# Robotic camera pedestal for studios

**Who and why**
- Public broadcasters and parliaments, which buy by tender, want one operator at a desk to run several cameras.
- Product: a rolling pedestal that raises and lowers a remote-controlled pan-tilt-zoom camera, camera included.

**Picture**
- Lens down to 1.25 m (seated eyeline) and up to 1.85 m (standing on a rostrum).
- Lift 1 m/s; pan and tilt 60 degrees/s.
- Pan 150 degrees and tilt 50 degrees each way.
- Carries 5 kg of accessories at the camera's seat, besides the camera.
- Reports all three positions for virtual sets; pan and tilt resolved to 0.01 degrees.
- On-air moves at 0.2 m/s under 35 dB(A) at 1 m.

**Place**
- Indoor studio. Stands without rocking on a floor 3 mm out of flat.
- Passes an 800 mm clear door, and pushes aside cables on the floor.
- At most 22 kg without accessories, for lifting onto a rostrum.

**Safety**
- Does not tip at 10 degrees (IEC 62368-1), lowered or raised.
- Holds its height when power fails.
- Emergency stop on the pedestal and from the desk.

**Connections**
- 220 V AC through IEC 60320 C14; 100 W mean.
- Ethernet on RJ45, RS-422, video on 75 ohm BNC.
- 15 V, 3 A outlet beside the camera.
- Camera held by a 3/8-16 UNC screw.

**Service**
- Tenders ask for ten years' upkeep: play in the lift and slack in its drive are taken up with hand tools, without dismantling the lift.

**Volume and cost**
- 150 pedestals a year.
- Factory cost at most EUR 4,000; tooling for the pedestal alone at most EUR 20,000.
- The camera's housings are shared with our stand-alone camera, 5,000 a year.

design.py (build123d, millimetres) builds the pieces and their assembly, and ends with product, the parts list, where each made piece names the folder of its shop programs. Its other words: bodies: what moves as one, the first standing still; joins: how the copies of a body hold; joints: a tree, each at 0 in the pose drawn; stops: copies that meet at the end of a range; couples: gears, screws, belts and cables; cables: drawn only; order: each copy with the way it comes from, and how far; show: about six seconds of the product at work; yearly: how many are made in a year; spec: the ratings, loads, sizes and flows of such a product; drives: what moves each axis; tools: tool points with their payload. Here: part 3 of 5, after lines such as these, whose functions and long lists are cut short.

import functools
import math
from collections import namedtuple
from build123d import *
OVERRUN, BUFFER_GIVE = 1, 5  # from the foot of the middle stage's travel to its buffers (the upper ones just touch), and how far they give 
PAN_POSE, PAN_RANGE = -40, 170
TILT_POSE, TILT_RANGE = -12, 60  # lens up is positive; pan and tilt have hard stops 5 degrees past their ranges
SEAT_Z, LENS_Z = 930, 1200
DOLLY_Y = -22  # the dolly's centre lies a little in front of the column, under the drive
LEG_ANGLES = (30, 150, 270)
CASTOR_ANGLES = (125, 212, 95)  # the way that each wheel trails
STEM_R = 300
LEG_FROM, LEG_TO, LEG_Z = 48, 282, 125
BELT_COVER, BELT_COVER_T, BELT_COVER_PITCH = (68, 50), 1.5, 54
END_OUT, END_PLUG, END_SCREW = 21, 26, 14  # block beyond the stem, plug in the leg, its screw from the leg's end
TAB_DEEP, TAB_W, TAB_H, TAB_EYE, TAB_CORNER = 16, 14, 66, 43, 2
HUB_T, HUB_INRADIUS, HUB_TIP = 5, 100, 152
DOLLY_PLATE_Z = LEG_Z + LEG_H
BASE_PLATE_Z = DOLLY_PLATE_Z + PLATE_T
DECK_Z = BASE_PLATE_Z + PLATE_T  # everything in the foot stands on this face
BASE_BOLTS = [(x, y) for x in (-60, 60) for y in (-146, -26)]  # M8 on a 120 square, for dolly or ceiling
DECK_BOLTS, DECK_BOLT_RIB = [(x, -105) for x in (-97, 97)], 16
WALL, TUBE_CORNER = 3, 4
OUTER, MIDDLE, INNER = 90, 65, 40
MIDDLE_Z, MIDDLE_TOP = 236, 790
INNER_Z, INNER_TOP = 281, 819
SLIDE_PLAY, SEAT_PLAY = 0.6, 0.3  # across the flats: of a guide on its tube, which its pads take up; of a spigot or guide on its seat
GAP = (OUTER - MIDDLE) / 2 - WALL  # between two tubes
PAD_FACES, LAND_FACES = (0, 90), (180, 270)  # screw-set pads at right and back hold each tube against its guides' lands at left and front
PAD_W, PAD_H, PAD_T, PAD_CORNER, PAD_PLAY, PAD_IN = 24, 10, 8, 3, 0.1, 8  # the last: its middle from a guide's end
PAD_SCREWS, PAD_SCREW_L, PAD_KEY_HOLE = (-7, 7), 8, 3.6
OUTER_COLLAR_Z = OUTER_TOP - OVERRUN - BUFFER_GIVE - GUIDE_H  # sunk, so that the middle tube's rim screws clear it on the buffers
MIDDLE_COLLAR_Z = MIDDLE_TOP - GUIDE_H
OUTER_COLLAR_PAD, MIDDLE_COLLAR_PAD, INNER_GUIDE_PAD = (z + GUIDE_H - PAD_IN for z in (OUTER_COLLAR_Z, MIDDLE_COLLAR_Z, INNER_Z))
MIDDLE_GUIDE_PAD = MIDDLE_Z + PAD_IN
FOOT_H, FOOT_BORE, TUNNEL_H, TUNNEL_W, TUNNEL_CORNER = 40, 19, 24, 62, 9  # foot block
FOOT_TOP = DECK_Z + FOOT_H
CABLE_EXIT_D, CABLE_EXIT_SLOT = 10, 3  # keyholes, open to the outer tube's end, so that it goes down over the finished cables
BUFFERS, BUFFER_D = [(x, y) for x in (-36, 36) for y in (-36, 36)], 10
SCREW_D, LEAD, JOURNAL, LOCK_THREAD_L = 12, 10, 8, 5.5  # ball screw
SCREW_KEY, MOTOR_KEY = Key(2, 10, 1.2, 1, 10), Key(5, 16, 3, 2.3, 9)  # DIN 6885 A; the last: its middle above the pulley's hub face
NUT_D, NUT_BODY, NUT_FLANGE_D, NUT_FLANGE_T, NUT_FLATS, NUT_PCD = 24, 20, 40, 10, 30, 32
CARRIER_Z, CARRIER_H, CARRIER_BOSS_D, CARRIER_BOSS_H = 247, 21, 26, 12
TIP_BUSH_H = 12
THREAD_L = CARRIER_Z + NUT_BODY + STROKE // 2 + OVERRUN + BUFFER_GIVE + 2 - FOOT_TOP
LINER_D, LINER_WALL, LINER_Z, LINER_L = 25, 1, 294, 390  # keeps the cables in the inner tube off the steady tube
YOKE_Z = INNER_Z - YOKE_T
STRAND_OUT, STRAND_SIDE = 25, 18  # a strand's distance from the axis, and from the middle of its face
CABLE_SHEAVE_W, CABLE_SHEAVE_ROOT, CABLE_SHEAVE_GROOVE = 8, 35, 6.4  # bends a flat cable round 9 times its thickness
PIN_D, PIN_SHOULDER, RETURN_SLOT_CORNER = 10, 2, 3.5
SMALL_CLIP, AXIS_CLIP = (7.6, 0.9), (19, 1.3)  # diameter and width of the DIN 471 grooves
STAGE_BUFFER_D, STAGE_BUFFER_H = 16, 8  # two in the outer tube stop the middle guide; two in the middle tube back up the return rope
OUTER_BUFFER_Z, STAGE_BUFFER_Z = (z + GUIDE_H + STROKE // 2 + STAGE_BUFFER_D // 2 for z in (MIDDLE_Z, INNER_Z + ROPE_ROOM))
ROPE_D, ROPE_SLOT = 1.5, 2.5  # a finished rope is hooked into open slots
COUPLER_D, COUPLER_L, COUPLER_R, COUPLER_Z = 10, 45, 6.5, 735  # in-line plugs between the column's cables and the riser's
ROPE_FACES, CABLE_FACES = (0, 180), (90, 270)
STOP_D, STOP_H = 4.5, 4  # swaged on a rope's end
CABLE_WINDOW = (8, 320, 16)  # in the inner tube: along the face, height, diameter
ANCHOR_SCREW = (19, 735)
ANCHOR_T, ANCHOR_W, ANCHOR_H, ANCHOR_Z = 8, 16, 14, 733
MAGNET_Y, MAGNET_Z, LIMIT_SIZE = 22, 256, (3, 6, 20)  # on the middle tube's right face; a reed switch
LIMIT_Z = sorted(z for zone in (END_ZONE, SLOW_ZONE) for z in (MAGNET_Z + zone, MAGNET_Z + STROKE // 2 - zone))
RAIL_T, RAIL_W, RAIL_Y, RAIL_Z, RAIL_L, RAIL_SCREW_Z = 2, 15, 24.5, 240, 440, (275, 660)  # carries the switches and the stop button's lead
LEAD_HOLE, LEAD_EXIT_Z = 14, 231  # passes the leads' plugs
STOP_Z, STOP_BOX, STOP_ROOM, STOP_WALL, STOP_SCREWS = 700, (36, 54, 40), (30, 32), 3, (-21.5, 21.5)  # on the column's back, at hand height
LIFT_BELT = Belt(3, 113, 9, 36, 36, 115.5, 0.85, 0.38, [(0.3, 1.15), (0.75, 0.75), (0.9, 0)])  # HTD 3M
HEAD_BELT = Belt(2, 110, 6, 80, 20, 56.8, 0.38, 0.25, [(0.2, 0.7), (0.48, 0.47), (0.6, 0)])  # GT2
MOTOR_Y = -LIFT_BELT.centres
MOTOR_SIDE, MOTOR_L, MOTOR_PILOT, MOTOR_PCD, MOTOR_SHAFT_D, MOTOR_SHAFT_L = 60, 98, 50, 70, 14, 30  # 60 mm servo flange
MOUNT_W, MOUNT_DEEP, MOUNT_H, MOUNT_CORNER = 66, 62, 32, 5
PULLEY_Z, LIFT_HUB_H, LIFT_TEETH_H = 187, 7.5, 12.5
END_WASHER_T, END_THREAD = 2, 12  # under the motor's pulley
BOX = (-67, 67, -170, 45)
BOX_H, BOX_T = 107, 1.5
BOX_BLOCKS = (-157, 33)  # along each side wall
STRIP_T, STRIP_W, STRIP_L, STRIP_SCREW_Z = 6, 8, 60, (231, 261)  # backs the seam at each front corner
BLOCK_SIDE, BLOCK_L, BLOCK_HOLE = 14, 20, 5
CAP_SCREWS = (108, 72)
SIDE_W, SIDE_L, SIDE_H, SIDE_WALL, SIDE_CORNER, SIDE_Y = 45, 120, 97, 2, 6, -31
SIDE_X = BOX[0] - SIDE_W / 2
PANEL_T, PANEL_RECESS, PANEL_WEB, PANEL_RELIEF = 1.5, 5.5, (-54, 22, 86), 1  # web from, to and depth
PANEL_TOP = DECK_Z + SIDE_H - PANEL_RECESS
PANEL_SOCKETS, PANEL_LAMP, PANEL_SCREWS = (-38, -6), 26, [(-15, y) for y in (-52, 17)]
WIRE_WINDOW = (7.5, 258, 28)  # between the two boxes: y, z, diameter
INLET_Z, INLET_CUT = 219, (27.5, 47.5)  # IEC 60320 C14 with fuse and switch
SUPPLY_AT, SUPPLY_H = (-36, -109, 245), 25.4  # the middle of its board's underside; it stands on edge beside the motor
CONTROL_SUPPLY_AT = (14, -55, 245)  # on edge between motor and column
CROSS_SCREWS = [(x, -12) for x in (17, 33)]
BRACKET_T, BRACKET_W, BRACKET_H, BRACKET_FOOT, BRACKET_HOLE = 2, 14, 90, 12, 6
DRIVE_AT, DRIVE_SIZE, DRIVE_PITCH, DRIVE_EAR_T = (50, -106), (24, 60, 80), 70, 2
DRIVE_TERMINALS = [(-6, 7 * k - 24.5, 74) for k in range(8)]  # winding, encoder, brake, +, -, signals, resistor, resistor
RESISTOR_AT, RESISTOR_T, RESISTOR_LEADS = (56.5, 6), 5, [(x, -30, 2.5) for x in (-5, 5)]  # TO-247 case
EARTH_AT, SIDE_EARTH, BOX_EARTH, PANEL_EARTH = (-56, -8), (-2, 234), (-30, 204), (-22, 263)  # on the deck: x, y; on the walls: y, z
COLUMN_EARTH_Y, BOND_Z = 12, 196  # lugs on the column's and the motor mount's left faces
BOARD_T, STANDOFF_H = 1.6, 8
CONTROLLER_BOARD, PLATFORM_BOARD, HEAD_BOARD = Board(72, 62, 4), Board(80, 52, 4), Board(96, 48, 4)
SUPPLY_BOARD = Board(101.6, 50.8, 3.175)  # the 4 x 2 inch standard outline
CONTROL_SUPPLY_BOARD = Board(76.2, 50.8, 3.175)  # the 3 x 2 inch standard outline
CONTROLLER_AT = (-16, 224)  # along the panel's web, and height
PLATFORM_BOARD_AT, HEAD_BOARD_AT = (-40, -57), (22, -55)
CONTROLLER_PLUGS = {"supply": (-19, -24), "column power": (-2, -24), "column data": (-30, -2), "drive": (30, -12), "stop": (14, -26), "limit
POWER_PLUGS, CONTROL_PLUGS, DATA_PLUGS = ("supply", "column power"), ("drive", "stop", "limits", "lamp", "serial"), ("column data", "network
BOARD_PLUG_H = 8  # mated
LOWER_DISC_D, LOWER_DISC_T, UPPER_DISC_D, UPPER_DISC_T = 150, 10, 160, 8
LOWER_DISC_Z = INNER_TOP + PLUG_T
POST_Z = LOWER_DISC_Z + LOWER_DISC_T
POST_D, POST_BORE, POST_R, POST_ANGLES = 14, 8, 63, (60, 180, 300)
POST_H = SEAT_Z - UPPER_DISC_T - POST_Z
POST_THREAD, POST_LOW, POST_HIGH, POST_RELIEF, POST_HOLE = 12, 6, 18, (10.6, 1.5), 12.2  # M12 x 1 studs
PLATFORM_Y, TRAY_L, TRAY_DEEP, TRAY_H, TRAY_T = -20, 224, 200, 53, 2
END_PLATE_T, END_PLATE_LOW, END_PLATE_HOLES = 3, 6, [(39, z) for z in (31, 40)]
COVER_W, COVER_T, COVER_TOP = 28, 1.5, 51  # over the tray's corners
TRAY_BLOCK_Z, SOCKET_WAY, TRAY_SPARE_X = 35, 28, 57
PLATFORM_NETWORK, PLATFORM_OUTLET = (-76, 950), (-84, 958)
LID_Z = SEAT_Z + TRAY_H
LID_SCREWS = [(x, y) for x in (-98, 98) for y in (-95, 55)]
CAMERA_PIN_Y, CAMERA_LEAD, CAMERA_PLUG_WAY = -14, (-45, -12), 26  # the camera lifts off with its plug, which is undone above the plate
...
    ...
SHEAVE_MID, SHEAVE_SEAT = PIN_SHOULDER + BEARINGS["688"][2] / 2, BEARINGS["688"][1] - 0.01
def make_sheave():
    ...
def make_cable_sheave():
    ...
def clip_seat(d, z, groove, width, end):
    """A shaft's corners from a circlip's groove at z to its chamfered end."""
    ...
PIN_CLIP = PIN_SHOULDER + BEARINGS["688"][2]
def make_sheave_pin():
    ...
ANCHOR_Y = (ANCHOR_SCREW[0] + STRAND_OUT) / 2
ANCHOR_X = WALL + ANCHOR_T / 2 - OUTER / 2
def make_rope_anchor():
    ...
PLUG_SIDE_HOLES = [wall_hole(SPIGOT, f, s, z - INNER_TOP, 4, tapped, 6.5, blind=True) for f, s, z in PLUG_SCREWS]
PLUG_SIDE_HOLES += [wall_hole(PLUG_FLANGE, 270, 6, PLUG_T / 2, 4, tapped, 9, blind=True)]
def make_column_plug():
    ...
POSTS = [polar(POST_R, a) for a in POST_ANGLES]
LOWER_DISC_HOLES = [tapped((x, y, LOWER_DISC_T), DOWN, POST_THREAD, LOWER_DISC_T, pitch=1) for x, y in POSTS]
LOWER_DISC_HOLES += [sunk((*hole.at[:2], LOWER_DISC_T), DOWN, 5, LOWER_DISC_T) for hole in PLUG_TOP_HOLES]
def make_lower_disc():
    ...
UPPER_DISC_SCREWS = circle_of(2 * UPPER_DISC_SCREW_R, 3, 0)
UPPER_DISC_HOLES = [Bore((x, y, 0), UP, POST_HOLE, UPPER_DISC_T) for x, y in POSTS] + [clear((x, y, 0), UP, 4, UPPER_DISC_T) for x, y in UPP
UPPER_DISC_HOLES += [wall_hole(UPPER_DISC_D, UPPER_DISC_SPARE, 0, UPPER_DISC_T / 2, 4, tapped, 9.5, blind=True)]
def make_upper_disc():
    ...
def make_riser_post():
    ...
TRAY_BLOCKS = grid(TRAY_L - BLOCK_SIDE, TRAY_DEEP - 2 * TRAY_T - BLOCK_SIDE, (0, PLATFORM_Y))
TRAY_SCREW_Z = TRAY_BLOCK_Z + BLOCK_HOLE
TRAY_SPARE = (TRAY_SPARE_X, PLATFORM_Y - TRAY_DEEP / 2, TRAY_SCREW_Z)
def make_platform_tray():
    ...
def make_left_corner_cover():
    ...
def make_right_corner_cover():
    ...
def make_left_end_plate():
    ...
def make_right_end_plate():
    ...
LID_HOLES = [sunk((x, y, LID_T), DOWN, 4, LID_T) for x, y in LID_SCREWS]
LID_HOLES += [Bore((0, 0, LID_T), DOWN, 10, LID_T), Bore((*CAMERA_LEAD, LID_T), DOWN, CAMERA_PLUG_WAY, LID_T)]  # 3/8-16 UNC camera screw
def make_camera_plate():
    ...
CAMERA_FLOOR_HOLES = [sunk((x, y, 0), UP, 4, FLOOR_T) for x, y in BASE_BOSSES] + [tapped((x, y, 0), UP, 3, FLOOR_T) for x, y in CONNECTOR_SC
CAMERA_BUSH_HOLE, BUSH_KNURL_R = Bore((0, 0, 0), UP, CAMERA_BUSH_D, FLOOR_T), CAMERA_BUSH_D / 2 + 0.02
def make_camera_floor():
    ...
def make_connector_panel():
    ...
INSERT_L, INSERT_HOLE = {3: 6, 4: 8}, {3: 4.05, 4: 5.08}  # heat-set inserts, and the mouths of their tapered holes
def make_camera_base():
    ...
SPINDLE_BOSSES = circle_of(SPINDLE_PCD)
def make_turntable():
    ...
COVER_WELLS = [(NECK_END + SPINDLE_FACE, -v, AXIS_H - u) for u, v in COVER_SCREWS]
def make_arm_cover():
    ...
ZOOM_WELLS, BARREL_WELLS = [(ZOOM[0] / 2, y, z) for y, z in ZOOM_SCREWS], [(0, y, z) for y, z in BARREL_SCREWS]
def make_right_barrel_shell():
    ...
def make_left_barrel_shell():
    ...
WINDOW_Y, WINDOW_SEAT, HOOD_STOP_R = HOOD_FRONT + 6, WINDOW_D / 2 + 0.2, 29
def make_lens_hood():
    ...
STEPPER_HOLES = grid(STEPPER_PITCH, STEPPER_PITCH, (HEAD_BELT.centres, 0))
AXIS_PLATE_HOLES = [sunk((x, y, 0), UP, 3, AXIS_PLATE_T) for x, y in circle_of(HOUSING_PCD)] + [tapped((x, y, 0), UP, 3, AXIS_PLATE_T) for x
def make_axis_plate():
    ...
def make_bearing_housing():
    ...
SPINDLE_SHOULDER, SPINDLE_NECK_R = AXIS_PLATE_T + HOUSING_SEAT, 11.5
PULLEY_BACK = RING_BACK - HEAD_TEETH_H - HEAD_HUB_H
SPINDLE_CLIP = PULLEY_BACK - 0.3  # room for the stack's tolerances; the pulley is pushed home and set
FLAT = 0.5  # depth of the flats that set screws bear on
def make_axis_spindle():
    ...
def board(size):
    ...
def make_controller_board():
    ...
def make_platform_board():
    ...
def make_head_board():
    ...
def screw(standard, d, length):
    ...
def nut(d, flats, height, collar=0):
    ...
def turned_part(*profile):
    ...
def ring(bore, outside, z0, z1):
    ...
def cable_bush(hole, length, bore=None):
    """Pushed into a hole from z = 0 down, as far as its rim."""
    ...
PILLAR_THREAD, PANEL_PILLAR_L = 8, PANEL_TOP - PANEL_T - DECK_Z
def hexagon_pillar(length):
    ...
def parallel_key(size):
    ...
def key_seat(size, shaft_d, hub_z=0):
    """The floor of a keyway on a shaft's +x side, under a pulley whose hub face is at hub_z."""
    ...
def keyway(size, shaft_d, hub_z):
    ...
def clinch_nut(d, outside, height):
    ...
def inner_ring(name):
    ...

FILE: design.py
def outer_ring(name):
    """With its balls and shields."""
    d, outside, w = BEARINGS[name]
    r0, r1 = (d + 0.32 * (outside - d)) / 2 + 0.05, (d + 0.72 * (outside - d)) / 2
    return turned_part((r0, 0.3), (r1, 0.3), (r1, 0), (outside / 2, 0), (outside / 2, w), (r1, w), (r1, w - 0.3), (r0, w - 0.3))


@functools.cache
def circlip(groove, t, back, lug, gap):
    r = groove / 2
    with BuildPart() as clip:
        with BuildSketch():
            with Locations((0, 0.2 * back)):
                Circle(r + 0.8 * back)
            with Locations((0, -0.6 * r)):
                Rectangle(gap + 1.6 * lug, r + lug, align=(Align.CENTER, Align.MAX))
            Circle(r + lug, mode=Mode.INTERSECT)
            Circle(r, mode=CUT)
            Rectangle(gap, r + 2 * lug, align=(Align.CENTER, Align.MAX), mode=CUT)
            with Locations([(s * (gap / 2 + 0.4 * lug), -r - 0.3 * lug) for s in (-1, 1)]):
                Circle(0.2 * lug, mode=CUT)
        extrude(amount=t)
    return clip.part


def belt_geometry(belt):
    r1, r2 = (n * belt.pitch / (2 * math.pi) for n in (belt.first, belt.second))
    a = math.asin((r1 - r2) / belt.centres)
    return r1, r2, a, belt.centres * math.cos(a)


def belt_point(belt, s, h):
    """The point s along the loop, clockwise from where it leaves the first pulley, and h outside the pitch line."""
    r1, r2, a, run = belt_geometry(belt)
    wrap = r2 * (math.pi - 2 * a)
    if s < run:
        return (r1 + h) * math.sin(a) + s * math.cos(a), (r1 + h) * math.cos(a) - s * math.sin(a)
    if s < run + wrap:
        t = math.pi / 2 - a - (s - run) / r2
        return belt.centres + (r2 + h) * math.cos(t), (r2 + h) * math.sin(t)
    s -= run + wrap
    if s < run:
        return belt.centres + (r2 + h) * math.sin(a) - s * math.cos(a), -(r2 + h) * math.cos(a) - s * math.sin(a)
    t = a - math.pi / 2 - (s - run) / r1
    return (r1 + h) * math.cos(t), (r1 + h) * math.sin(t)


def make_belt(belt):
    r1, r2, a, run = belt_geometry(belt)
    half = [(u, -belt.land - depth) for u, depth in belt.tooth]
    teeth = [belt_point(belt, (k + 0.5) * belt.pitch + u, h) for k in range(belt.teeth) for u, h in [(-u, h) for u, h in half[::-1]] + half]
    (x1, y1), (x2, y2) = belt_point(belt, 0, belt.back), belt_point(belt, run, belt.back)
    with BuildPart() as loop:
        with BuildSketch():
            with BuildLine():
                Line((x1, y1), (x2, y2))
                ThreePointArc((x2, y2), (belt.centres + r2 + belt.back, 0), (x2, -y2))
                Line((x2, -y2), (x1, -y1))
                ThreePointArc((x1, -y1), (-r1 - belt.back, 0), (x1, y1))
            make_face()
            Polygon(*teeth[::-1], align=None, mode=CUT)
        extrude(amount=belt.width / 2, both=True)
    return loop.part


def make_pulley(belt, second, bore, hub_d, hub_h, teeth_h, set_screw, key=None):
    """Flanged, with its hub on z = 0 and its set screw and keyway along x; its grooves take the belt's teeth as they lie."""
    r1, r2, a, run = belt_geometry(belt)
    count, r = (belt.second, r2 - belt.land) if second else (belt.first, r1 - belt.land)
    phase = 90 - math.degrees(a + ((belt.pitch / 2 - run) / r2 if second else belt.pitch / 2 / r1))
    depth, width, flange = belt.tooth[0][1] + 0.1, 2 * belt.tooth[-1][0] + 0.2, (teeth_h - belt.width - 1) / 2
    with BuildPart() as pulley:
        with BuildSketch(Plane.XY.offset(hub_h)):
            Circle(r - 0.02)
            with PolarLocations(r, count, phase):
                Rectangle(2 * depth, width, mode=CUT)
        extrude(amount=teeth_h)
        for z in (hub_h, hub_h + teeth_h - flange):
            rod((0, 0, z), UP, 2 * r + 2 * belt.pitch - 1, flange)
        rod((0, 0, 0), UP, hub_d, hub_h)
        rod((0, 0, 0), UP, bore, hub_h + teeth_h, CUT)
        if key:
            block(0, bore / 2 + key.in_hub, -key.side / 2, key.side / 2, 0, hub_h + teeth_h, 0, CUT)
        if set_screw:
            rod((0, 0, hub_h / 2), RIGHT, set_screw, hub_d, CUT)
    return pulley.part


SCREW_END, PULLEY_TOP = PULLEY_Z - LOCK_THREAD_L - FOOT_TOP, PULLEY_Z + LIFT_HUB_H + LIFT_TEETH_H
TIP_CLIP = THREAD_L + TIP_BUSH_H


def make_ball_screw():
    """Its lock nut clamps pulley, spacer and both bearings against the thread's shoulder."""
    r, j = SCREW_D / 2, JOURNAL / 2
    with BuildPart() as shaft:
        lathe([(0, SCREW_END), (j - 0.6, SCREW_END), (j, SCREW_END + 0.6), (j, 0), (r, 0), (r, THREAD_L), (j, THREAD_L), *clip_seat(JOURNAL, TIP_CLIP, *SMALL_CLIP, TIP_CLIP + 2.5), (0, TIP_CLIP + 2.5)])
        keyway(SCREW_KEY, JOURNAL, PULLEY_Z - FOOT_TOP)
    return shaft.part


def make_ball_nut():
    with BuildPart() as ball_nut:
        rod((0, 0, 0), DOWN, NUT_FLANGE_D, NUT_FLANGE_T)
        block(-NUT_FLANGE_D, NUT_FLANGE_D, -NUT_FLATS / 2, NUT_FLATS / 2, -NUT_FLANGE_T, 0, 0, Mode.INTERSECT)
        lathe([(0, 0), (NUT_D / 2, 0), (NUT_D / 2, NUT_BODY - 0.6), (NUT_D / 2 - 0.6, NUT_BODY), (0, NUT_BODY)])
        rod((0, 0, NUT_BODY), DOWN, SCREW_D + 0.2, NUT_BODY + NUT_FLANGE_T, CUT)
        drill([clear((x, y, 0), DOWN, 4, NUT_FLANGE_T) for x, y in circle_of(NUT_PCD)])
    return ball_nut.part


MOTOR_FLANGE_T, MOTOR_PLUG_Z = 7, 78


def make_lift_motor():
    with BuildPart() as motor:
        square(MOTOR_SIDE, 0, MOTOR_L - 16, 4)
        for x, y in MOTOR_HOLES:  # the corners are relieved for the flange's screws
            block(*sorted((x * 0.79, x * 1.4)), *sorted((y * 0.79, y * 1.4)), MOTOR_FLANGE_T, MOTOR_L, 4, CUT)
        rod((0, 0, MOTOR_L), DOWN, 50, 16)  # encoder, above the brake
        rod((0, 0, 0), DOWN, MOTOR_PILOT, 3)
        block(MOTOR_SIDE / 2 - 8, MOTOR_SIDE / 2 + 8, -12, 12, MOTOR_PLUG_Z, MOTOR_PLUG_Z + 14, 2)  # plugs of winding, brake and encoder
        rod((0, 0, -3), UP, MOTOR_SHAFT_D + 0.1, 23, CUT)
        drill([clear((x, y, 0), UP, 5, MOTOR_FLANGE_T) for x, y in MOTOR_HOLES])
    return motor.part


def motor_shaft(d, length, inside):
    lathe([(0, -length), (d / 2 - 0.4, -length), (d / 2, 0.4 - length), (d / 2, inside), (0, inside)])


SHAFT_END_HOLE = tapped((0, 0, -MOTOR_SHAFT_L), UP, 5, END_THREAD, True)


def make_lift_motor_shaft():
    with BuildPart() as shaft:
        motor_shaft(MOTOR_SHAFT_D, MOTOR_SHAFT_L, 19.9)
        keyway(MOTOR_KEY, MOTOR_SHAFT_D, -MOTOR_SHAFT_L)
        drill([SHAFT_END_HOLE])
    return shaft.part


def make_stepper_shaft():
    d, length, flat_length = STEPPER_SHAFT, 24, 15
    with BuildPart() as shaft:
        motor_shaft(d, length, 11.9)
        block(d / 2 - FLAT, d, -d, d, -length, flat_length - length, 0, CUT)
    return shaft.part


def make_stepper():
    with BuildPart() as motor:
        square(STEPPER_SIDE, 0, STEPPER_L)
        chamfer(motor.edges().filter_by(Axis.Z), 4)
        rod((0, 0, 0), DOWN, STEPPER_PILOT, 2)
        rod((0, 0, -2), UP, STEPPER_SHAFT + 0.1, 14, CUT)
        drill([Bore((x, y, 0), UP, 3, 4.5) for x, y in grid(STEPPER_PITCH, STEPPER_PITCH)])
    return motor.part


def make_encoder_reader():
    with BuildPart() as reader:
        with BuildSketch():
            Circle(29)
            Circle(14.5, mode=CUT)
            Polygon((0, 0), (-40, 28), (-40, -28), align=None, mode=Mode.INTERSECT)
        extrude(amount=-READER_T)
        drill([clear((x, y, 0), DOWN, 3, READER_T) for x, y in READER_SCREWS])
    return reader.part


def make_zoom_block():
    w, length, h = ZOOM
    with BuildPart() as zoom:
        block(-w / 2, w / 2, ZOOM_FRONT + 12, ZOOM_FRONT + length, -h / 2, h / 2, 2)
        rod((0, ZOOM_FRONT, 0), BACK, w - 1, 12)
        rod((0, ZOOM_FRONT, 0), BACK, w - 8, 1.5, CUT)
        drill([Bore(at, LEFT, 3, 6) for at in ZOOM_WELLS])
    return zoom.part


def make_power_supply():
    with BuildPart() as supply:
        add(board(SUPPLY_BOARD))
        block(-50, -42, -12, 12, BOARD_T, 12)  # mains plug
        block(16.5, 41.5, 16, 24, BOARD_T, 12)  # output plug
        rod((-27, -11, BOARD_T), UP, 18, 22)  # capacitor
        rod((-27, 12, BOARD_T), UP, 19, 16)  # choke
        block(-13, -9, -23, 23, BOARD_T, SUPPLY_H)  # heat sink
        block(-3, 27, -20, 10, BOARD_T, SUPPLY_H - 1, 2)  # transformer
        for y in (-12, -2, 8):
            rod((37, y, BOARD_T), UP, 8, 14)
    return supply.part


def make_control_supply():
    with BuildPart() as supply:
        add(board(CONTROL_SUPPLY_BOARD))
        block(-29, -11, 16, 24, BOARD_T, 12)  # mains plug
        block(14, 28, 16, 24, BOARD_T, 12)  # output plug
        rod((-21, -11, BOARD_T), UP, 16, 21)  # capacitor
        rod((-21, 6, BOARD_T), UP, 14, 14)  # choke
        block(-10, -7, -23, 14, BOARD_T, SUPPLY_H - 1)  # heat sink
        block(-5, 14, -18, 8, BOARD_T, SUPPLY_H - 2, 2)  # transformer
        for y in (-10, 0):
            rod((24, y, BOARD_T), UP, 8, 12)
    return supply.part


def make_servo_drive():
    w, length, h = DRIVE_SIZE
    with BuildPart() as drive:
        block(-w / 2, w / 2, -length / 2, length / 2, 0, h, 1)
        block(-w / 2, w / 2, -DRIVE_PITCH / 2 - 5, DRIVE_PITCH / 2 + 5, 0, DRIVE_EAR_T, 1)
        drill([clear((0, s * DRIVE_PITCH / 2, 0), UP, 4, DRIVE_EAR_T) for s in (-1, 1)])
        with Locations((w / 2, 0, h / 2)):
            with GridLocations(0, 7, 1, 7):
                Box(3, 3.5, h - 30, mode=CUT)
        block(-w / 2, 0, -length / 2, length / 2, h - 14, h, 0, CUT)
        with Locations(DRIVE_TERMINALS):
            Box(8, 6, 9, align=(Align.CENTER, Align.CENTER, Align.MAX))
    return drive.part


def make_brake_resistor():
    with BuildPart() as resistor:
        block(-7.9, 7.9, -15.4, 5.3, 0, RESISTOR_T)
        for tip in RESISTOR_LEADS:  # sleeved
            rod(tip, BACK, 2, 15)
        drill([Bore((0, 0, 0), UP, 3.6, RESISTOR_T)])
    return resistor.part


def board_plug(w, h):
    """A header with its plug in it."""
    with BuildPart() as mated:
        block(-w / 2, w / 2, -h / 2, h / 2, 0, BOARD_PLUG_H)
    return mated.part


def make_limit_switch():
    with BuildPart() as switch:
        Box(*LIMIT_SIZE)
        fillet(switch.edges().filter_by(Axis.X), 1)
    return switch.part

def make_mains_inlet():
    with BuildPart() as inlet:
        block(-15.5, 15.5, -25.75, 25.75, 0, 3, 2)
        block(-13.55, 13.55, -23.55, 23.55, -24, 0, 2.3)
        prism(Plane.XY.offset(-13.5), [(-12.3, -21.8), (12.3, -21.8), (12.3, -10.2), (7.3, -5.2), (-7.3, -5.2), (-12.3, -10.2)], 16.5, mode=CUT)
        for x, y in ((-7, -15.5), (7, -15.5), (0, -11.5)):
            block(x - 1, x + 1, y - 2, y + 2, -14, 1.5)
            block(x - 0.4, x + 0.4, y - 2.4, y + 2.4, -32, -23)
        block(-12, 12, -3.7, 4.3, 2.5, 3, 0, CUT)  # fuse drawer
        prism(Plane.XZ.offset(-14), [(-8.8, 2), (8.8, 2), (8.8, 6.5), (0, 4), (-8.8, 3.8)], 6.3, both=True)  # rocker
        for s in (-1, 1):
            prism(Plane.XZ, [(s * 13.25, -SIDE_WALL - 0.1), (s * 14.4, -SIDE_WALL - 0.1), (s * 13.25, -SIDE_WALL - 7)], 4, both=True)
    return inlet.part


def make_network_socket():
    with BuildPart() as socket:
        square(19, 0, 2, 2)
        rod((0, 0, 0), DOWN, 16, 18)
        block(-5.9, 5.9, -3.4, 3.4, -13, 2, 0, CUT)  # RJ45
        block(-3, 3, -5.6, -3, -13, 2, 0, CUT)
    return socket.part


def make_round_socket(contacts, female=False):
    with BuildPart() as socket:
        lathe([(0, -7.5), (8, -7.5), (8, -2.5), (9.5, -2.5), (9.5, 0), (8, 0), (8, 11.5), (6.6, 11.5), (6.6, 1), (0, 1)])
        if female:
            rod((0, 0, 1), UP, 11, 9)
        for x, y in contacts:
            rod((x, y, -12), UP, 1, 5)
            rod((x, y, 1), UP, 1, 9, CUT if female else Mode.ADD)
    return socket.part


def make_stop_button():
    with BuildPart() as body:
        lathe([(0, -28), (8, -28), (8, 0), (10, 0), (10, 4), (9, 5), (6.6, 5), (6.6, -1), (0, -1)])
        for x, y in grid(7, 8):
            block(x - 1.4, x + 1.4, y - 0.25, y + 0.25, -33, -27)
    return body.part


def make_stop_head():
    with BuildPart() as head:
        lathe([(0, 3), (6.5, 3), (6.5, 13), (15, 13), (15, 27), (0, 27)])
        fillet(head.edges().group_by(Axis.Z)[-1], 7)
    return head.part


# ================================================================ where the copies stand
def facing(at, way):
    """Stands a part on `at` with its z along `way`."""
    return Plane(at, z_dir=way).location


def raised(z, x=0, y=0):
    return Pos(x, y, z)


def heads(holes, frame=Location(), out=0):
    """Places for screws in these holes: heads `out` before the mouths, or down in their countersinks."""
    below = lambda h: h.sink / 2 - 1.12 * min(CLEARANCE, key=lambda s: abs(CLEARANCE[s] - h.d)) if h.sink else 0
    return [frame * facing(Vector(h.at) + Vector(h.along) * (below(h) - out), -Vector(h.along)) for h in holes]


def upright(spots, z, way=UP, frame=Location()):
    return [frame * facing((x, y, z), way) for x, y in spots]


LEGS = [Pos(0, DOLLY_Y, LEG_Z) * Rot(0, 0, a) for a in LEG_ANGLES]
STEMS = [leg * Pos(STEM_R, 0, 0) for leg in LEGS]
TABS = [stem * Pos(END_OUT + TAB_DEEP / 2, 0, 0) for stem in STEMS]
CASTORS = [Pos(stem.position.X, stem.position.Y, 0) * Rot(0, 0, a) for stem, a in zip(STEMS, CASTOR_ANGLES)]
WHEELS = [castor * facing((AXLE[0], 0, AXLE[1]), BACK) for castor in CASTORS]
GUARD_WASHERS, WASHER_T = [castor * facing((AXLE[0], s * GUARD_OUTSIDE, AXLE[1]), (0, s, 0)) for castor in CASTORS for s in (-1, 1)], 1.6
LEG_WASHERS, BASE_WASHERS = upright(LEG_BOLT_SPOTS, LEG_Z - HUB_T, DOWN, Pos(0, DOLLY_Y, 0)), upright(BASE_BOLTS, DOLLY_PLATE_Z, DOWN)
MOTOR = Pos(0, MOTOR_Y, DECK_Z + MOUNT_H)
LIFT_DRIVE = Pos(0, 0, PULLEY_Z) * Rot(0, 0, -90)
MOTOR_PULLEY = LIFT_DRIVE * Pos(LIFT_BELT.centres, 0, 0)
SIDE_BOX, PANEL = Pos(SIDE_X, SIDE_Y, DECK_Z), Pos(SIDE_X, SIDE_Y, PANEL_TOP)
CONTROLLER = Plane((SIDE_X + PANEL_EDGE - STANDOFF_H, SIDE_Y + CONTROLLER_AT[0], CONTROLLER_AT[1]), FRONT, LEFT).location
STOP_HOUSING = Plane((0, OUTER / 2, STOP_Z), RIGHT, BACK).location
STOP = STOP_HOUSING * raised(STOP_BOX[2])
PAD_SEATS = [(OUTER_COLLAR, OUTER_COLLAR_PAD, True), (MIDDLE_COLLAR, MIDDLE_COLLAR_PAD, True), (MIDDLE_GUIDE, MIDDLE_GUIDE_PAD, False), (INNER_GUIDE, INNER_GUIDE_PAD, False)]  # sleeve, height, slides on the tube within
PADS = [pad_plane(f, size.tube / 2, z).location * (raised(PAD_T) * Rot(180, 0, 0) if inward else raised(GAP - PAD_T)) for size, z, inward in PAD_SEATS for f in PAD_FACES]
PAD_SCREW_PLACES = [pad_plane(f, size.tube / 2 + (GAP if inward else PAD_SCREW_L), z).location * Pos(s, 0, 0) for size, z, inward in PAD_SEATS for f in PAD_FACES for s in PAD_SCREWS]
BUFFER_PLACES = [facing(on_face(f, side / 2 - WALL, 0, z), outward(f, -1)) for side, z, faces in ((MIDDLE, STAGE_BUFFER_Z, ROPE_FACES), (OUTER, OUTER_BUFFER_Z, PAD_FACES)) for f in faces]
RAIL_X = OUTER / 2 - WALL - RAIL_T / 2
LIMIT_X = RAIL_X - (RAIL_T + LIMIT_SIZE[0]) / 2
PINS = [facing(on_face(f, MIDDLE / 2 - WALL, s, z), outward(f, -1)) for f, s, z in PIN_SPOTS]
TRAY, CAMERA = raised(SEAT_Z), raised(CAMERA_Z + FLOOR_T)
PLATFORM_PCB, HEAD_PCB = raised(SEAT_Z + STANDOFF_H, *PLATFORM_BOARD_AT), raised(CAMERA_Z + STANDOFF_H, *HEAD_BOARD_AT)
SUPPLY_PCB, CONTROL_SUPPLY_PCB = Plane(SUPPLY_AT, FRONT, LEFT).location, Plane(CONTROL_SUPPLY_AT, RIGHT, FRONT).location
CROSS = raised(DECK_Z, *CROSS_BRACKET_AT)
BOARDS = [(CONTROLLER, CONTROLLER_BOARD), (PLATFORM_PCB, PLATFORM_BOARD), (HEAD_PCB, HEAD_BOARD), (SUPPLY_PCB, SUPPLY_BOARD), (CONTROL_SUPPLY_PCB, CONTROL_SUPPLY_BOARD)]
PLATFORM_END = TRAY_L / 2 + END_PLATE_T
TRAY_SIDES = [TRAY * Pos(0, PLATFORM_Y, 0) * Rot(0, 0, a) for a in (180, 0)]  # front, back
YOKE = raised(TABLE_Z) * Rot(0, 0, PAN_POSE)
LENS = YOKE * raised(AXIS_H) * Rot(-TILT_POSE, 0, 0)
DRIVES = [raised(TABLE_Z - SPINDLE_FACE) * Rot(0, 0, 90), YOKE * Plane((NECK_END + SPINDLE_FACE, 0, AXIS_H), DOWN, LEFT).location]  # pan, tilt
SPINDLES = [DRIVES[0] * Rot(0, 0, PAN_POSE), DRIVES[1] * Rot(0, 0, TILT_POSE)]
STEPPERS = [drive * Pos(HEAD_BELT.centres, 0, AXIS_PLATE_T) for drive in DRIVES]
BIG_PULLEYS = [spindle * raised(PULLEY_BACK) for spindle in SPINDLES]
SMALL_PULLEYS = [drive * raised(PULLEY_BACK, HEAD_BELT.centres) for drive in DRIVES]
NETWORK_SOCKETS = [(PANEL * Pos(0, PANEL_SOCKETS[1], 0), PANEL_T), (Plane((-PLATFORM_END, *PLATFORM_NETWORK), FRONT, LEFT).location, END_PLATE_T),
                   (CAMERA * Plane((CAMERA_NETWORK[0], PANEL_FACE, CAMERA_NETWORK[1]), RIGHT, FRONT).location, PANEL_T)]  # place, panel thickness
SERIAL_SOCKET, OUTLET_SOCKET = PANEL * Pos(0, PANEL_SOCKETS[0], -PANEL_T), facing((TRAY_L / 2, *PLATFORM_OUTLET), RIGHT)
FEED_SOCKET, FEED_PLUG_END = CAMERA * facing((*CAMERA_LEAD, 0), DOWN), 36
COUPLERS = [polar(COUPLER_R, a) for a in POST_ANGLES[1:]]
VIDEO = [CAMERA * facing((x, PANEL_FACE, z), FRONT) for x, z in VIDEO_SOCKETS]
LAMPS = [(PANEL * Pos(0, PANEL_LAMP, 0), PANEL_T), (CAMERA * facing((CAMERA_LAMP[0], PANEL_FACE, CAMERA_LAMP[1]), FRONT), PANEL_T)]
EARTH_STUDS = [(facing((BOX[0], *SIDE_EARTH), LEFT), SIDE_WALL), (facing((BOX[0], *BOX_EARTH), RIGHT), BOX_T),
               (facing((SIDE_X + PANEL_EDGE, SIDE_Y + PANEL_EARTH[0], PANEL_EARTH[1]), LEFT), PANEL_T)]  # place, wall thickness
BONDS = [raised(DECK_Z, *EARTH_AT), facing((-OUTER / 2, COLUMN_EARTH_Y, BOND_Z), LEFT), facing((-MOUNT_W / 2, MOTOR_Y, BOND_Z), LEFT)]  # deck, column, motor mount
MOUNT_WASHERS, MOUNT_WASHER_T = upright(MOTOR_HOLES, BASE_PLATE_Z, DOWN, Pos(0, MOTOR_Y, 0)), 2
RIM_WASHERS, RIM_WASHER_T = heads(OUTER_RIM_HOLES, raised(DECK_Z)) + heads(MIDDLE_RIM_HOLES, raised(MIDDLE_Z)), 0.8
FLIP = Rot(180, 0, 0)
ANCHOR_TOP = ANCHOR_Z + ANCHOR_H / 2
ROPE_STOPS = [raised(YOKE_Z, x, y) for x, y in ROPE_ENDS] + [raised(INNER_Z - STOP_H, *RETURN_END), raised(ANCHOR_TOP, -RETURN_OUTER, STRAND_OUT)]
STUD_Z, STUD_L, M4_NUT_H = DECK_Z + TUNNEL_H - 11, 38, 3.2

# Screws in metal, the castor stems, the riser posts and the bearing lock nut go in with medium thread lock; none is used on screws that touch PC-ABS.
SCREWS = {  # name: standard, diameter, length, places
    "Guard screw": ("ISO7380", 6, 16, [washer * raised(WASHER_T) for washer in GUARD_WASHERS]),
    "Tab screw": ("ISO10642", 4, 25, [p for tab in TABS for p in heads(TAB_HOLES[:2], tab)]),
    "Leg end screw": ("ISO7380", 5, 12, [p for leg in LEGS for p in heads(LEG_HOLES[-1:], leg * Pos(LEG_FROM, 0, 0))]),
    "Leg bolt": ("ISO4762", 6, 55, [washer * raised(WASHER_T) for washer in LEG_WASHERS]),
    "Base bolt": ("ISO4762", 8, 20, [washer * raised(WASHER_T) for washer in BASE_WASHERS]),
    "Deck bolt": ("ISO7380", 6, 16, upright(DECK_BOLTS, DECK_Z)),
    "Belt cover screw": ("ISO7380", 4, 8, upright(BELT_COVER_SCREWS, DOLLY_PLATE_Z - BELT_COVER_T, DOWN)),
    "Foot bolt": ("ISO10642", 6, 20, heads(BASE_PLATE_HOLES[:4], raised(BASE_PLATE_Z))),
    "Deck screw": ("ISO10642", 4, 20, heads(BASE_PLATE_HOLES[4:4 + len(DECK_SCREWS)], raised(BASE_PLATE_Z))),
    "Earth screw": ("ISO7380", 4, 10, [place * raised(WASHER_T) for place in BONDS]),
    "Accessory screw": ("ISO7380", 4, 8, heads(PLUG_SIDE_HOLES[-1:], raised(INNER_TOP)) + heads(UPPER_DISC_HOLES[-1:], raised(SEAT_Z - UPPER_DISC_T))),
    "Tray accessory screw": ("ISO7380", 4, 6, [TRAY * facing(TRAY_SPARE, FRONT)]),
    "Upper disc screw": ("ISO7380", 4, 12, upright(UPPER_DISC_SCREWS, SEAT_Z - UPPER_DISC_T, DOWN)),
    "Bracket screw": ("ISO7380", 4, 10, upright(SUPPLY_SCREWS, DECK_Z + BRACKET_T)),
    "Servo drive screw": ("ISO7380", 4, 10, upright(DRIVE_SCREWS, DECK_Z + DRIVE_EAR_T)),
    "Resistor screw": ("ISO7380", 3, 10, upright([RESISTOR_AT], DECK_Z + RESISTOR_T)),
    "Mount screw": ("ISO7380", 5, 20, [washer * raised(MOUNT_WASHER_T) for washer in MOUNT_WASHERS]),
    "Motor screw": ("ISO4762", 5, 16, upright(MOTOR_HOLES, MOTOR_FLANGE_T, UP, MOTOR)),
    "Lift pulley screw": ("ISO4026", 4, 6, [MOTOR_PULLEY * facing((MOTOR_SHAFT_D / 2 - MOTOR_KEY.in_shaft + MOTOR_KEY.side + 6, 0, LIFT_HUB_H / 2), RIGHT)]),
    "Shaft end screw": ("ISO7380", 5, 12, [MOTOR_PULLEY * FLIP * raised(END_WASHER_T)]),
    "Pad screw": ("ISO4026", 6, PAD_SCREW_L, PAD_SCREW_PLACES),
    "Retainer screw": ("ISO10642", 3, 10, heads(RETAINER_HOLES, raised(FOOT_TOP))),
    "Foot screw": ("ISO7380", 5, 12, heads(FOOT_SIDE_HOLES, raised(DECK_Z), WALL + SEAT_PLAY / 2)),
    "Outer rim screw": ("ISO7380", 4, 12, [washer * raised(RIM_WASHER_T) for washer in RIM_WASHERS[:4]]),
    "Anchor screw": ("ISO7380", 4, 10, [facing((-OUTER / 2, *ANCHOR_SCREW), LEFT)]),
    "Limit switch screw": ("ISO7380", 3, 5, heads(RAIL_SCREW_HOLES, raised(DECK_Z))),
    "Stop housing screw": ("ISO4762", 4, 45, heads(STOP_BOX_HOLES, STOP_HOUSING)),
    "Middle rim screw": ("ISO7380", 4, 12, [washer * raised(RIM_WASHER_T) for washer in RIM_WASHERS[4:]]),
    "Sheave screw": ("ISO10642", 4, 8, heads(PIN_HOLES, raised(MIDDLE_Z))),
    "Buffer screw": ("ISO10642", 4, 10, heads(STAGE_BUFFER_HOLES, raised(MIDDLE_Z)) + heads(OUTER_BUFFER_HOLES, raised(DECK_Z))),
    "Carrier screw with thread lock": ("ISO10642", 5, 20, heads(MIDDLE_GUIDE_HOLES[:4], raised(MIDDLE_Z))),
    "Ball nut screw": ("ISO7380", 4, 20, upright(circle_of(NUT_PCD), CARRIER_Z - NUT_FLANGE_T, DOWN)),
    "Yoke screw with thread lock": ("ISO10642", 4, 20, heads(INNER_GUIDE_HOLES, raised(INNER_Z))),
    "Plug screw": ("ISO10642", 4, 8, heads(INNER_TUBE_HOLES[-4:], raised(INNER_Z))),
    "Disc screw": ("ISO10642", 5, 16, heads(LOWER_DISC_HOLES[3:], raised(LOWER_DISC_Z))),
    "Box screw": ("ISO7380", 4, 10, [facing((x, y + BLOCK_HOLE, DECK_Z + BLOCK_SIDE / 2), (x, 0, 0)) for x in BOX[:2] for y in BOX_BLOCKS] + heads(SIDE_BOX_HOLES[:2], SIDE_BOX)),
    "Cap screw": ("ISO7380", 3, 8, upright(grid(*CAP_SCREWS, (0, MOTOR_Y)), DECK_Z + BOX_H - BOX_T, DOWN)),
    "Strip screw": ("ISO7380", 3, 6, [facing((x, STRIP_Y, z), (x, 0, 0)) for x in BOX[:2] for z in STRIP_SCREW_Z]),
    "Panel screw": ("ISO7380", 4, 8, upright(PANEL_PILLARS, PANEL_TOP)),
    "Board screw": ("ISO7380", 3, 6, [p for place, size in BOARDS for p in upright(board_holes(size), BOARD_T, UP, place)]),
    "Tray screw with thread lock": ("ISO7380", 4, 10, [facing((x, PLATFORM_Y + s * (TRAY_DEEP / 2 + COVER_T), SEAT_Z + TRAY_SCREW_Z), (0, s, 0)) for x, s in grid(TRAY_L - BLOCK_SIDE, 2)]
                   + [facing((math.copysign(PLATFORM_END, x), y, SEAT_Z + TRAY_BLOCK_Z - BLOCK_HOLE), (x, 0, 0)) for x, y in TRAY_BLOCKS]),
    "Camera plate screw": ("ISO10642", 4, 14, heads(LID_HOLES[:4], raised(LID_Z))),
    "Connector panel screw": ("ISO7380", 3, 5, upright(CONNECTOR_SCREWS, PANEL_T, UP, CAMERA)),
    "Camera floor screw": ("ISO10642", 4, 10, heads(CAMERA_FLOOR_HOLES[:4], raised(CAMERA_Z))),
    "Housing screw": ("ISO10642", 3, 8, [p for drive in DRIVES for p in heads(AXIS_PLATE_HOLES[:4], drive)]),
    "Stepper screw": ("ISO7380", 3, 6, [p for drive in DRIVES for p in upright(STEPPER_HOLES, 0, DOWN, drive)]),
    "Reader screw": ("ISO7380", 3, 6, [p for drive in DRIVES for p in upright(READER_SCREWS, -READER_T, DOWN, drive)]),
    "Axis plate screw": ("TAPPING", 2.9, 13, [p for drive in DRIVES for p in upright(AXIS_MOUNTS, 0, DOWN, drive)]),
    "Spindle screw": ("ISO7380", 3, 10, [p for spindle in SPINDLES for p in upright(SPINDLE_BOSSES, SPINDLE_FACE - SPINDLE_FLANGE_T, DOWN, spindle)]),
    "Head pulley screw": ("ISO4026", 3, 4, [p * facing((d / 2 - FLAT + 4, 0, HEAD_HUB_H / 2), RIGHT) for places, d in ((BIG_PULLEYS, SPINDLE_D), (SMALL_PULLEYS, STEPPER_SHAFT)) for p in places]),
    "Cover screw": ("ISO7380", 3, 6, [YOKE * facing(at, RIGHT) * raised(WELL_FLOOR) for at in COVER_WELLS]),
    "Zoom block screw": ("ISO7380", 3, 8, [LENS * facing(at, RIGHT) * raised(WELL_FLOOR) for at in ZOOM_WELLS]),
    "Barrel screw": ("ISO7380", 3, 8, [LENS * facing(at, LEFT) * raised(WELL_FLOOR) for at in BARREL_WELLS]),
}


def screws(name):
    *size, places = SCREWS[name]
    return [place * screw(*size) for place in places]


def on_controller(names):
    """Places for these plugs on the controller board."""
    return [CONTROLLER * raised(BOARD_T, *CONTROLLER_PLUGS[name]) for name in names]


def copies(piece, places):
    return [place * piece for place in places]


if __name__ == "__main__":
    corner_block, panel_nut, m4_clinch = make_corner_block(), nut(16, 19, 3), clinch_nut(4, 7.9, 2)
    small_clip, lamp_nut = circlip(7.6, 0.8, 1.5, 2.6, 1.8), nut(8, 10, 2)
    foot_bearings = [raised(FOOT_TOP - k * BEARINGS["708"][2]) for k in (2, 1)]
    sheave_bearings = [pin * raised(PIN_SHOULDER) for pin in PINS]
    axis_bearings = [drive * raised(AXIS_PLATE_T + k * BEARINGS["6804"][2]) for drive in DRIVES for k in (0, 1)]
    assembly = Compound(children=[
        raised(BASE_PLATE_Z) * make_base_plate(),  # Base plate-1
        raised(DOLLY_PLATE_Z) * make_dolly_plate(),  # Dolly plate-1
        raised(DOLLY_PLATE_Z - BELT_COVER_T) * make_belt_cover(),  # Belt cover-1
        raised(LEG_Z - HUB_T, 0, DOLLY_Y) * make_hub_plate(),  # Hub plate-1
        *copies(make_leg(), [leg * Pos(LEG_FROM, 0, 0) for leg in LEGS]),  # Leg
        *copies(make_leg_sleeve(), upright(LEG_BOLT_SPOTS, LEG_Z, UP, Pos(0, DOLLY_Y, 0))),  # Leg sleeve
        *copies(make_leg_end(), STEMS),  # Leg end
        *copies(make_leg_tab(), TABS),  # Leg tab
        *copies(make_castor_head(), STEMS),  # Castor head
        *copies(make_castor_fork(), CASTORS),  # Castor fork
        *copies(make_castor_wheel(), WHEELS),  # Castor wheel
        *copies(make_castor_pedal(), CASTORS),  # Castor pedal
        *copies(make_cable_guard(), CASTORS),  # Cable guard
        *copies(ring(6.4, 12, 0, WASHER_T), GUARD_WASHERS),  # Guard washer
        *copies(ring(6.4, 12, 0, WASHER_T), LEG_WASHERS),  # Leg washer
        *copies(ring(8.4, 16, 0, WASHER_T), BASE_WASHERS),  # Base washer
        raised(DECK_Z) * make_foot_block(),  # Foot block-1
        *copies(inner_ring("708"), foot_bearings),  # Screw bearing inner ring
        *copies(outer_ring("708"), foot_bearings),  # Screw bearing outer ring
        raised(FOOT_TOP) * make_bearing_retainer(),  # Bearing retainer-1
        *copies(turned_part((0, 0), (BUFFER_D / 2, 0), (4.2, MIDDLE_Z - OVERRUN - FOOT_TOP), (0, MIDDLE_Z - OVERRUN - FOOT_TOP)), upright(BUFFERS, FOOT_TOP)),  # Foot buffer
        raised(FOOT_TOP) * Rot(0, 0, -90) * make_ball_screw(),  # Ball screw-1
        raised(CARRIER_Z) * make_ball_nut(),  # Ball nut-1
        raised(PULLEY_Z) * FLIP * nut(8, 13, 4),  # Bearing lock nut-1
        raised(PULLEY_TOP) * ring(JOURNAL, 12, 0, FOOT_TOP - FOOT_SEAT - PULLEY_TOP),  # Pulley spacer-1
        LIFT_DRIVE * key_seat(SCREW_KEY, JOURNAL).location * parallel_key(SCREW_KEY),  # Screw key-1
        MOTOR_PULLEY * key_seat(MOTOR_KEY, MOTOR_SHAFT_D).location * parallel_key(MOTOR_KEY),  # Motor key-1
        MOTOR_PULLEY * FLIP * ring(5.5, 20, 0, END_WASHER_T),  # Shaft end washer-1
        raised(FOOT_TOP + THREAD_L) * make_tip_bush(),  # Tip bush-1
        *copies(small_clip, [pin * raised(PIN_CLIP + 0.05) for pin in PINS] + [raised(FOOT_TOP + TIP_CLIP + 0.05)]),  # Small circlip
        LIFT_DRIVE * make_pulley(LIFT_BELT, False, JOURNAL, 22, LIFT_HUB_H, LIFT_TEETH_H, 0, SCREW_KEY),  # Screw pulley-1
        MOTOR_PULLEY * make_pulley(LIFT_BELT, True, MOTOR_SHAFT_D, 28, LIFT_HUB_H, LIFT_TEETH_H, 4, MOTOR_KEY),  # Motor pulley-1
        LIFT_DRIVE * raised(LIFT_HUB_H + LIFT_TEETH_H / 2) * make_belt(LIFT_BELT),  # Lift belt-1
        raised(DECK_Z, 0, MOTOR_Y) * make_motor_mount(),  # Motor mount-1
        *copies(ring(5.3, 15, 0, MOUNT_WASHER_T), MOUNT_WASHERS),  # Mount washer
        MOTOR * make_lift_motor(),  # Lift motor-1

        MOTOR * Rot(0, 0, -90) * make_lift_motor_shaft(),  # Lift motor shaft-1
        raised(DECK_Z) * make_outer_tube(),  # Outer tube-1
        *copies(cable_bush(CABLE_EXIT_D, WALL, CABLE_SHEAVE_GROOVE), heads(CABLE_EXITS, raised(DECK_Z))),  # Column cable bush
        *copies(cable_bush(LEAD_HOLE, WALL), heads(LEAD_HOLES, raised(DECK_Z))),  # Lead bush
        *copies(make_guide_pad(), PADS),  # Guide pad
        raised(RAIL_Z, RAIL_X, RAIL_Y) * make_switch_rail(),  # Switch rail-1
        STOP_HOUSING * make_stop_housing(),  # Stop housing-1
        raised(OUTER_COLLAR_Z) * make_outer_collar(),  # Outer collar-1
        *copies(ring(4.3, 9, 0, RIM_WASHER_T), RIM_WASHERS),  # Rim washer
        raised(ANCHOR_Z, ANCHOR_X, ANCHOR_Y) * make_rope_anchor(),  # Rope anchor-1
        *copies(make_limit_switch(), [raised(z, LIMIT_X, MAGNET_Y) for z in LIMIT_Z]),  # Limit switch
        raised(MIDDLE_Z) * make_middle_tube(),  # Middle tube-1
        raised(MIDDLE_COLLAR_Z) * make_middle_collar(),  # Middle collar-1
        raised(MIDDLE_Z) * make_middle_guide(),  # Middle guide-1
        facing((MIDDLE / 2, MAGNET_Y, MAGNET_Z), RIGHT) * turned_part((0, 0), (3, 0), (3, 3), (0, 3)),  # Limit magnet-1
        raised(CARRIER_Z) * make_nut_carrier(),  # Nut carrier-1
        raised(CARRIER_Z + NUT_BODY) * make_steady_tube(),  # Steady tube-1
        *copies(ring(4, STAGE_BUFFER_D, 0, STAGE_BUFFER_H), BUFFER_PLACES),  # Stage buffer
        *copies(make_sheave_pin(), PINS),  # Sheave pin
        *copies(inner_ring("688"), sheave_bearings),  # Sheave bearing inner ring
        *copies(outer_ring("688"), sheave_bearings),  # Sheave bearing outer ring
        *copies(make_sheave(), [pin * raised(SHEAVE_MID) for pin in PINS[:3]]),  # Sheave
        *copies(make_cable_sheave(), [pin * raised(SHEAVE_MID) for pin in PINS[3:]]),  # Cable sheave
        raised(INNER_Z) * make_inner_tube(),  # Inner tube-1
        *copies(cable_bush(CABLE_WINDOW[2], WALL, CABLE_SHEAVE_GROOVE), heads(INNER_TUBE_HOLES[4:6], raised(INNER_Z))),  # Window bush
        raised(INNER_Z) * make_inner_guide(),  # Inner guide-1
        raised(YOKE_Z) * make_rope_yoke(),  # Rope yoke-1
        raised(LINER_Z) * make_cable_liner(),  # Cable liner-1
        raised(LINER_Z + LINER_L) * turned_part((0, 0.5), (YOKE_THROAT / 2 - 1.5, 0.5), (YOKE_THROAT / 2 - 1.5, -10), (YOKE_THROAT / 2, -10), (YOKE_THROAT / 2, 0), (LINER_D / 2, 0), (LINER_D / 2 - 1, 2), (0, 2)),  # Liner cap-1
        *copies(turned_part((0, 0), (3.5, 0), (COUPLER_D / 2, 8), (COUPLER_D / 2, COUPLER_L - 8), (3.5, COUPLER_L), (0, COUPLER_L)), upright(COUPLERS, COUPLER_Z)),  # Lead coupler
        *copies(ring(ROPE_D, STOP_D, 0, STOP_H), ROPE_STOPS),  # Rope stop
        *copies(turned_part((0, 0), (2, 0), (2, STUD_L), (ROPE_D / 2, STUD_L), (ROPE_D / 2, STUD_L - 10), (0, STUD_L - 10)), upright(ROPE_STUDS, STUD_Z)),  # Rope terminal
        *copies(nut(4, 7, M4_NUT_H), [p for k in (0, 1) for p in upright(ROPE_STUDS, DECK_Z + TUNNEL_H - k * M4_NUT_H, DOWN)]),  # Tensioner nut
        *copies(corner_block, [raised(DECK_Z + BLOCK_SIDE / 2, x, y) for x, y in DECK_BLOCKS] + [raised(SEAT_Z + TRAY_BLOCK_Z, x, y) * Rot(-90, 0, 0) for x, y in TRAY_BLOCKS]),  # Corner block
        *copies(make_supply_bracket(), [raised(DECK_Z, x, y) for x, y in BRACKETS]),  # Supply bracket
        SUPPLY_PCB * make_power_supply(),  # Power supply-1
        CROSS * make_cross_bracket(),  # Cross bracket-1
        *copies(m4_clinch, upright(CROSS_SCREWS, BRACKET_T, UP, CROSS)),  # Bracket clinch nut
        CONTROL_SUPPLY_PCB * make_control_supply(),  # Control supply-1
        raised(DECK_Z, *DRIVE_AT) * make_servo_drive(),  # Servo drive-1
        raised(DECK_Z, *RESISTOR_AT) * make_brake_resistor(),  # Braking resistor-1
        *copies(ring(4.3, 8, 0, WASHER_T), [place * raised(t) for place, t in EARTH_STUDS] + BONDS),  # Earth lug
        *copies(turned_part((0, 0), (2, 0), (2, 7.5), (1.5, 8), (0, 8)), [place for place, t in EARTH_STUDS]),  # Earth stud
        *copies(nut(4, 7, M4_NUT_H), [place * raised(t + WASHER_T) for place, t in EARTH_STUDS]),  # Earth nut
        raised(DECK_Z) * make_drive_box(),  # Drive box-1
        *copies(make_seam_strip(), [raised(STRIP_Z, s * (BOX[1] - BOX_T - STRIP_T / 2), STRIP_Y) for s in (-1, 1)]),  # Seam strip
        raised(DECK_Z + BOX_H, 0, MOTOR_Y) * make_motor_cap(),  # Motor cap-1
        STOP * make_stop_button(),  # Emergency stop button-1
        STOP * make_stop_head(),  # Emergency stop head-1
        SIDE_BOX * make_side_box(),  # Side box-1
        facing((BOX[0], *WIRE_WINDOW[:2]), RIGHT) * cable_bush(WIRE_WINDOW[2], SIDE_WALL),  # Wiring bush-1
        PANEL * make_socket_panel(),  # Socket panel-1
        Plane((SIDE_X, SIDE_Y + SIDE_L / 2, INLET_Z), LEFT, BACK).location * make_mains_inlet(),  # Mains inlet-1
        CONTROLLER * make_controller_board(),  # Controller board-1
        *copies(board_plug(12, 8), on_controller(POWER_PLUGS)),  # Power plug
        *copies(board_plug(11, 6), on_controller(CONTROL_PLUGS)),  # Control plug
        *copies(board_plug(11.5, 4), on_controller(DATA_PLUGS)),  # Data plug
        *copies(hexagon_pillar(PANEL_PILLAR_L), upright(PANEL_PILLARS, DECK_Z)),  # Panel pillar
        *copies(ring(3, CLINCH_HOLE[3], 0, STANDOFF_H), [p for place, size in BOARDS for p in upright(board_holes(size), -STANDOFF_H, UP, place)]),  # Standoff
        *copies(make_network_socket(), [place for place, t in NETWORK_SOCKETS]),  # Network socket
        SERIAL_SOCKET * make_round_socket(circle_of(8.6, 8) + [(0, 0)]),  # Serial socket-1
        OUTLET_SOCKET * make_round_socket(circle_of(7.6), female=True),  # DC outlet-1
        FEED_SOCKET * make_round_socket(circle_of(8.6, 8) + circle_of(3, 2)),  # Feed socket-1
        FEED_SOCKET * turned_part((0, 11.5), (8, 11.5), (8, 7.2), (9.25, 7.2), (9.25, 15), (7.5, 15), (7.5, 30), (4.5, FEED_PLUG_END), (0, FEED_PLUG_END)),  # Feed plug-1
        *copies(panel_nut, [place * raised(-t) * FLIP for place, t in NETWORK_SOCKETS + [(STOP, STOP_WALL)]] + [SERIAL_SOCKET * raised(PANEL_T), OUTLET_SOCKET * raised(END_PLATE_T), FEED_SOCKET * raised(FLOOR_T)]),  # Socket nut
        *copies(turned_part((0, -LAMP_L), (4, -LAMP_L), (4, 0), (5, 0), (5, 1), (4.5, 1.5), (2.5, 1.5), (1.8, 2.5), (0, 2.5)), [place for place, t in LAMPS]),  # Pilot lamp
        *copies(lamp_nut, [place * raised(-t) * FLIP for place, t in LAMPS]),  # Lamp nut
        raised(INNER_TOP) * make_column_plug(),  # Column plug-1
        raised(LOWER_DISC_Z) * make_lower_disc(),  # Lower disc-1
        *copies(make_riser_post(), upright(POSTS, POST_Z)),  # Riser post
        *copies(cable_bush(POST_BORE, 6, CABLE_SHEAVE_GROOVE), upright(POSTS[1:], POST_Z + POST_H + POST_HIGH)),  # Post bush
        raised(SEAT_Z - UPPER_DISC_T) * make_upper_disc(),  # Upper disc-1
        TRAY * make_platform_tray(),  # Platform tray-1
        *copies(nut(POST_THREAD, 18, 6), upright(POSTS, SEAT_Z + TRAY_T)),  # Post nut
        TRAY * Pos(-PLATFORM_END, 0, 0) * make_left_end_plate(),  # Left end plate-1
        TRAY * Pos(TRAY_L / 2, 0, 0) * make_right_end_plate(),  # Right end plate-1
        *copies(m4_clinch, upright(LID_SCREWS, LID_Z - TRAY_T, DOWN) + upright(UPPER_DISC_SCREWS, SEAT_Z + TRAY_T) + [TRAY * facing(TRAY_SPARE, BACK) * raised(TRAY_T)]),  # Tray clinch nut
        *copies(make_left_corner_cover(), TRAY_SIDES),  # Left corner cover
        *copies(make_right_corner_cover(), TRAY_SIDES),  # Right corner cover
        PLATFORM_PCB * make_platform_board(),  # Platform board-1
        raised(LID_Z) * make_camera_plate(),  # Camera plate-1
        raised(LID_Z + 1, 0, CAMERA_PIN_Y) * turned_part((0, 0), (2, 0), (2.5, 0.5), (2.5, 9.5), (2, 10), (0, 10)),  # Camera pin-1
        raised(LID_Z) * FLIP * screw("ISO4762", CAMERA_THREAD, CAMERA_SCREW_L),  # Camera screw-1
        raised(CAMERA_Z) * make_camera_floor(),  # Camera floor-1
        raised(CAMERA_Z) * turned_part((CAMERA_THREAD / 2, 0), (BUSH_KNURL_R, 0), (BUSH_KNURL_R, FLOOR_T), (9.5, FLOOR_T), (9.5, CAMERA_BUSH_L), (CAMERA_THREAD / 2, CAMERA_BUSH_L)),  # Camera bush-1
        HEAD_PCB * make_head_board(),  # Head board-1
        CAMERA * make_camera_base(),  # Camera base-1
        CAMERA * make_connector_panel(),  # Connector panel-1
        *copies(ring(4, 5, -INSERT_L[4], 0), upright(BASE_BOSSES, BASE_BOSS_Z, DOWN, CAMERA)),  # Base insert
        *copies(hexagon_pillar(BASE_BOSS_Z), upright(BASE_BOSSES, BASE_BOSS_Z, DOWN, CAMERA)),  # Base pillar
        *copies(ring(3, 4, -INSERT_L[3], 0), [p for spindle in SPINDLES for p in upright(SPINDLE_BOSSES, SPINDLE_FACE, DOWN, spindle)] + [LENS * facing(at, LEFT) for at in BARREL_WELLS]),  # Shell insert
        *copies(turned_part((0, -12), (5, -12), (5, 0), (6.5, 0), (6.5, 2), (4.8, 2), (4.8, 11), (4.1, 11), (4.1, 4), (2.3, 4), (2.3, 9), (0, 9)), VIDEO),  # Video socket
        *copies(nut(10, 13, 3), [place * raised(-PANEL_T) * FLIP for place in VIDEO]),  # Video socket nut
        YOKE * make_turntable(),  # Turntable-1
        YOKE * make_arm_cover(),  # Arm cover-1
        LENS * make_right_barrel_shell(),  # Right barrel shell-1
        LENS * make_left_barrel_shell(),  # Left barrel shell-1
        LENS * make_lens_hood(),  # Lens hood-1
        LENS * facing((0, WINDOW_Y, 0), BACK) * turned_part((0, 0), (WINDOW_D / 2, 0), (WINDOW_D / 2, WINDOW_T), (0, WINDOW_T)),  # Lens window-1
        LENS * make_zoom_block(),  # Zoom block-1
        *copies(make_axis_plate(), DRIVES),  # Axis plate
        *copies(make_bearing_housing(), [drive * raised(AXIS_PLATE_T) for drive in DRIVES]),  # Bearing housing
        *copies(inner_ring("6804"), axis_bearings),  # Axis bearing inner ring
        *copies(outer_ring("6804"), axis_bearings),  # Axis bearing outer ring
        *copies(make_axis_spindle(), SPINDLES),  # Axis spindle
        *copies(ring(SPINDLE_BORE - 1, SPINDLE_BORE - 0.1, SPINDLE_END, SPINDLE_FACE + SPINDLE_PILOT), SPINDLES),  # Spindle liner
        *copies(turned_part((RING_BORE / 2, RING_BACK), (19.5, RING_BACK), (19.5, RING_BACK + 2), (SPINDLE_NECK_R, RING_BACK + 2), (SPINDLE_NECK_R, AXIS_PLATE_T), (RING_BORE / 2, AXIS_PLATE_T)), SPINDLES),  # Encoder ring
        *copies(make_encoder_reader(), DRIVES),  # Encoder reader
        *copies(make_pulley(HEAD_BELT, False, SPINDLE_D, 30, HEAD_HUB_H, HEAD_TEETH_H, 3), BIG_PULLEYS),  # Axis pulley
        *copies(circlip(19, 1.2, 2.6, 4, 3.6), [spindle * raised(SPINDLE_CLIP - 0.05) * FLIP for spindle in SPINDLES]),  # Axis circlip
        *copies(make_stepper(), STEPPERS),  # Head motor
        *copies(make_stepper_shaft(), STEPPERS),  # Head motor shaft
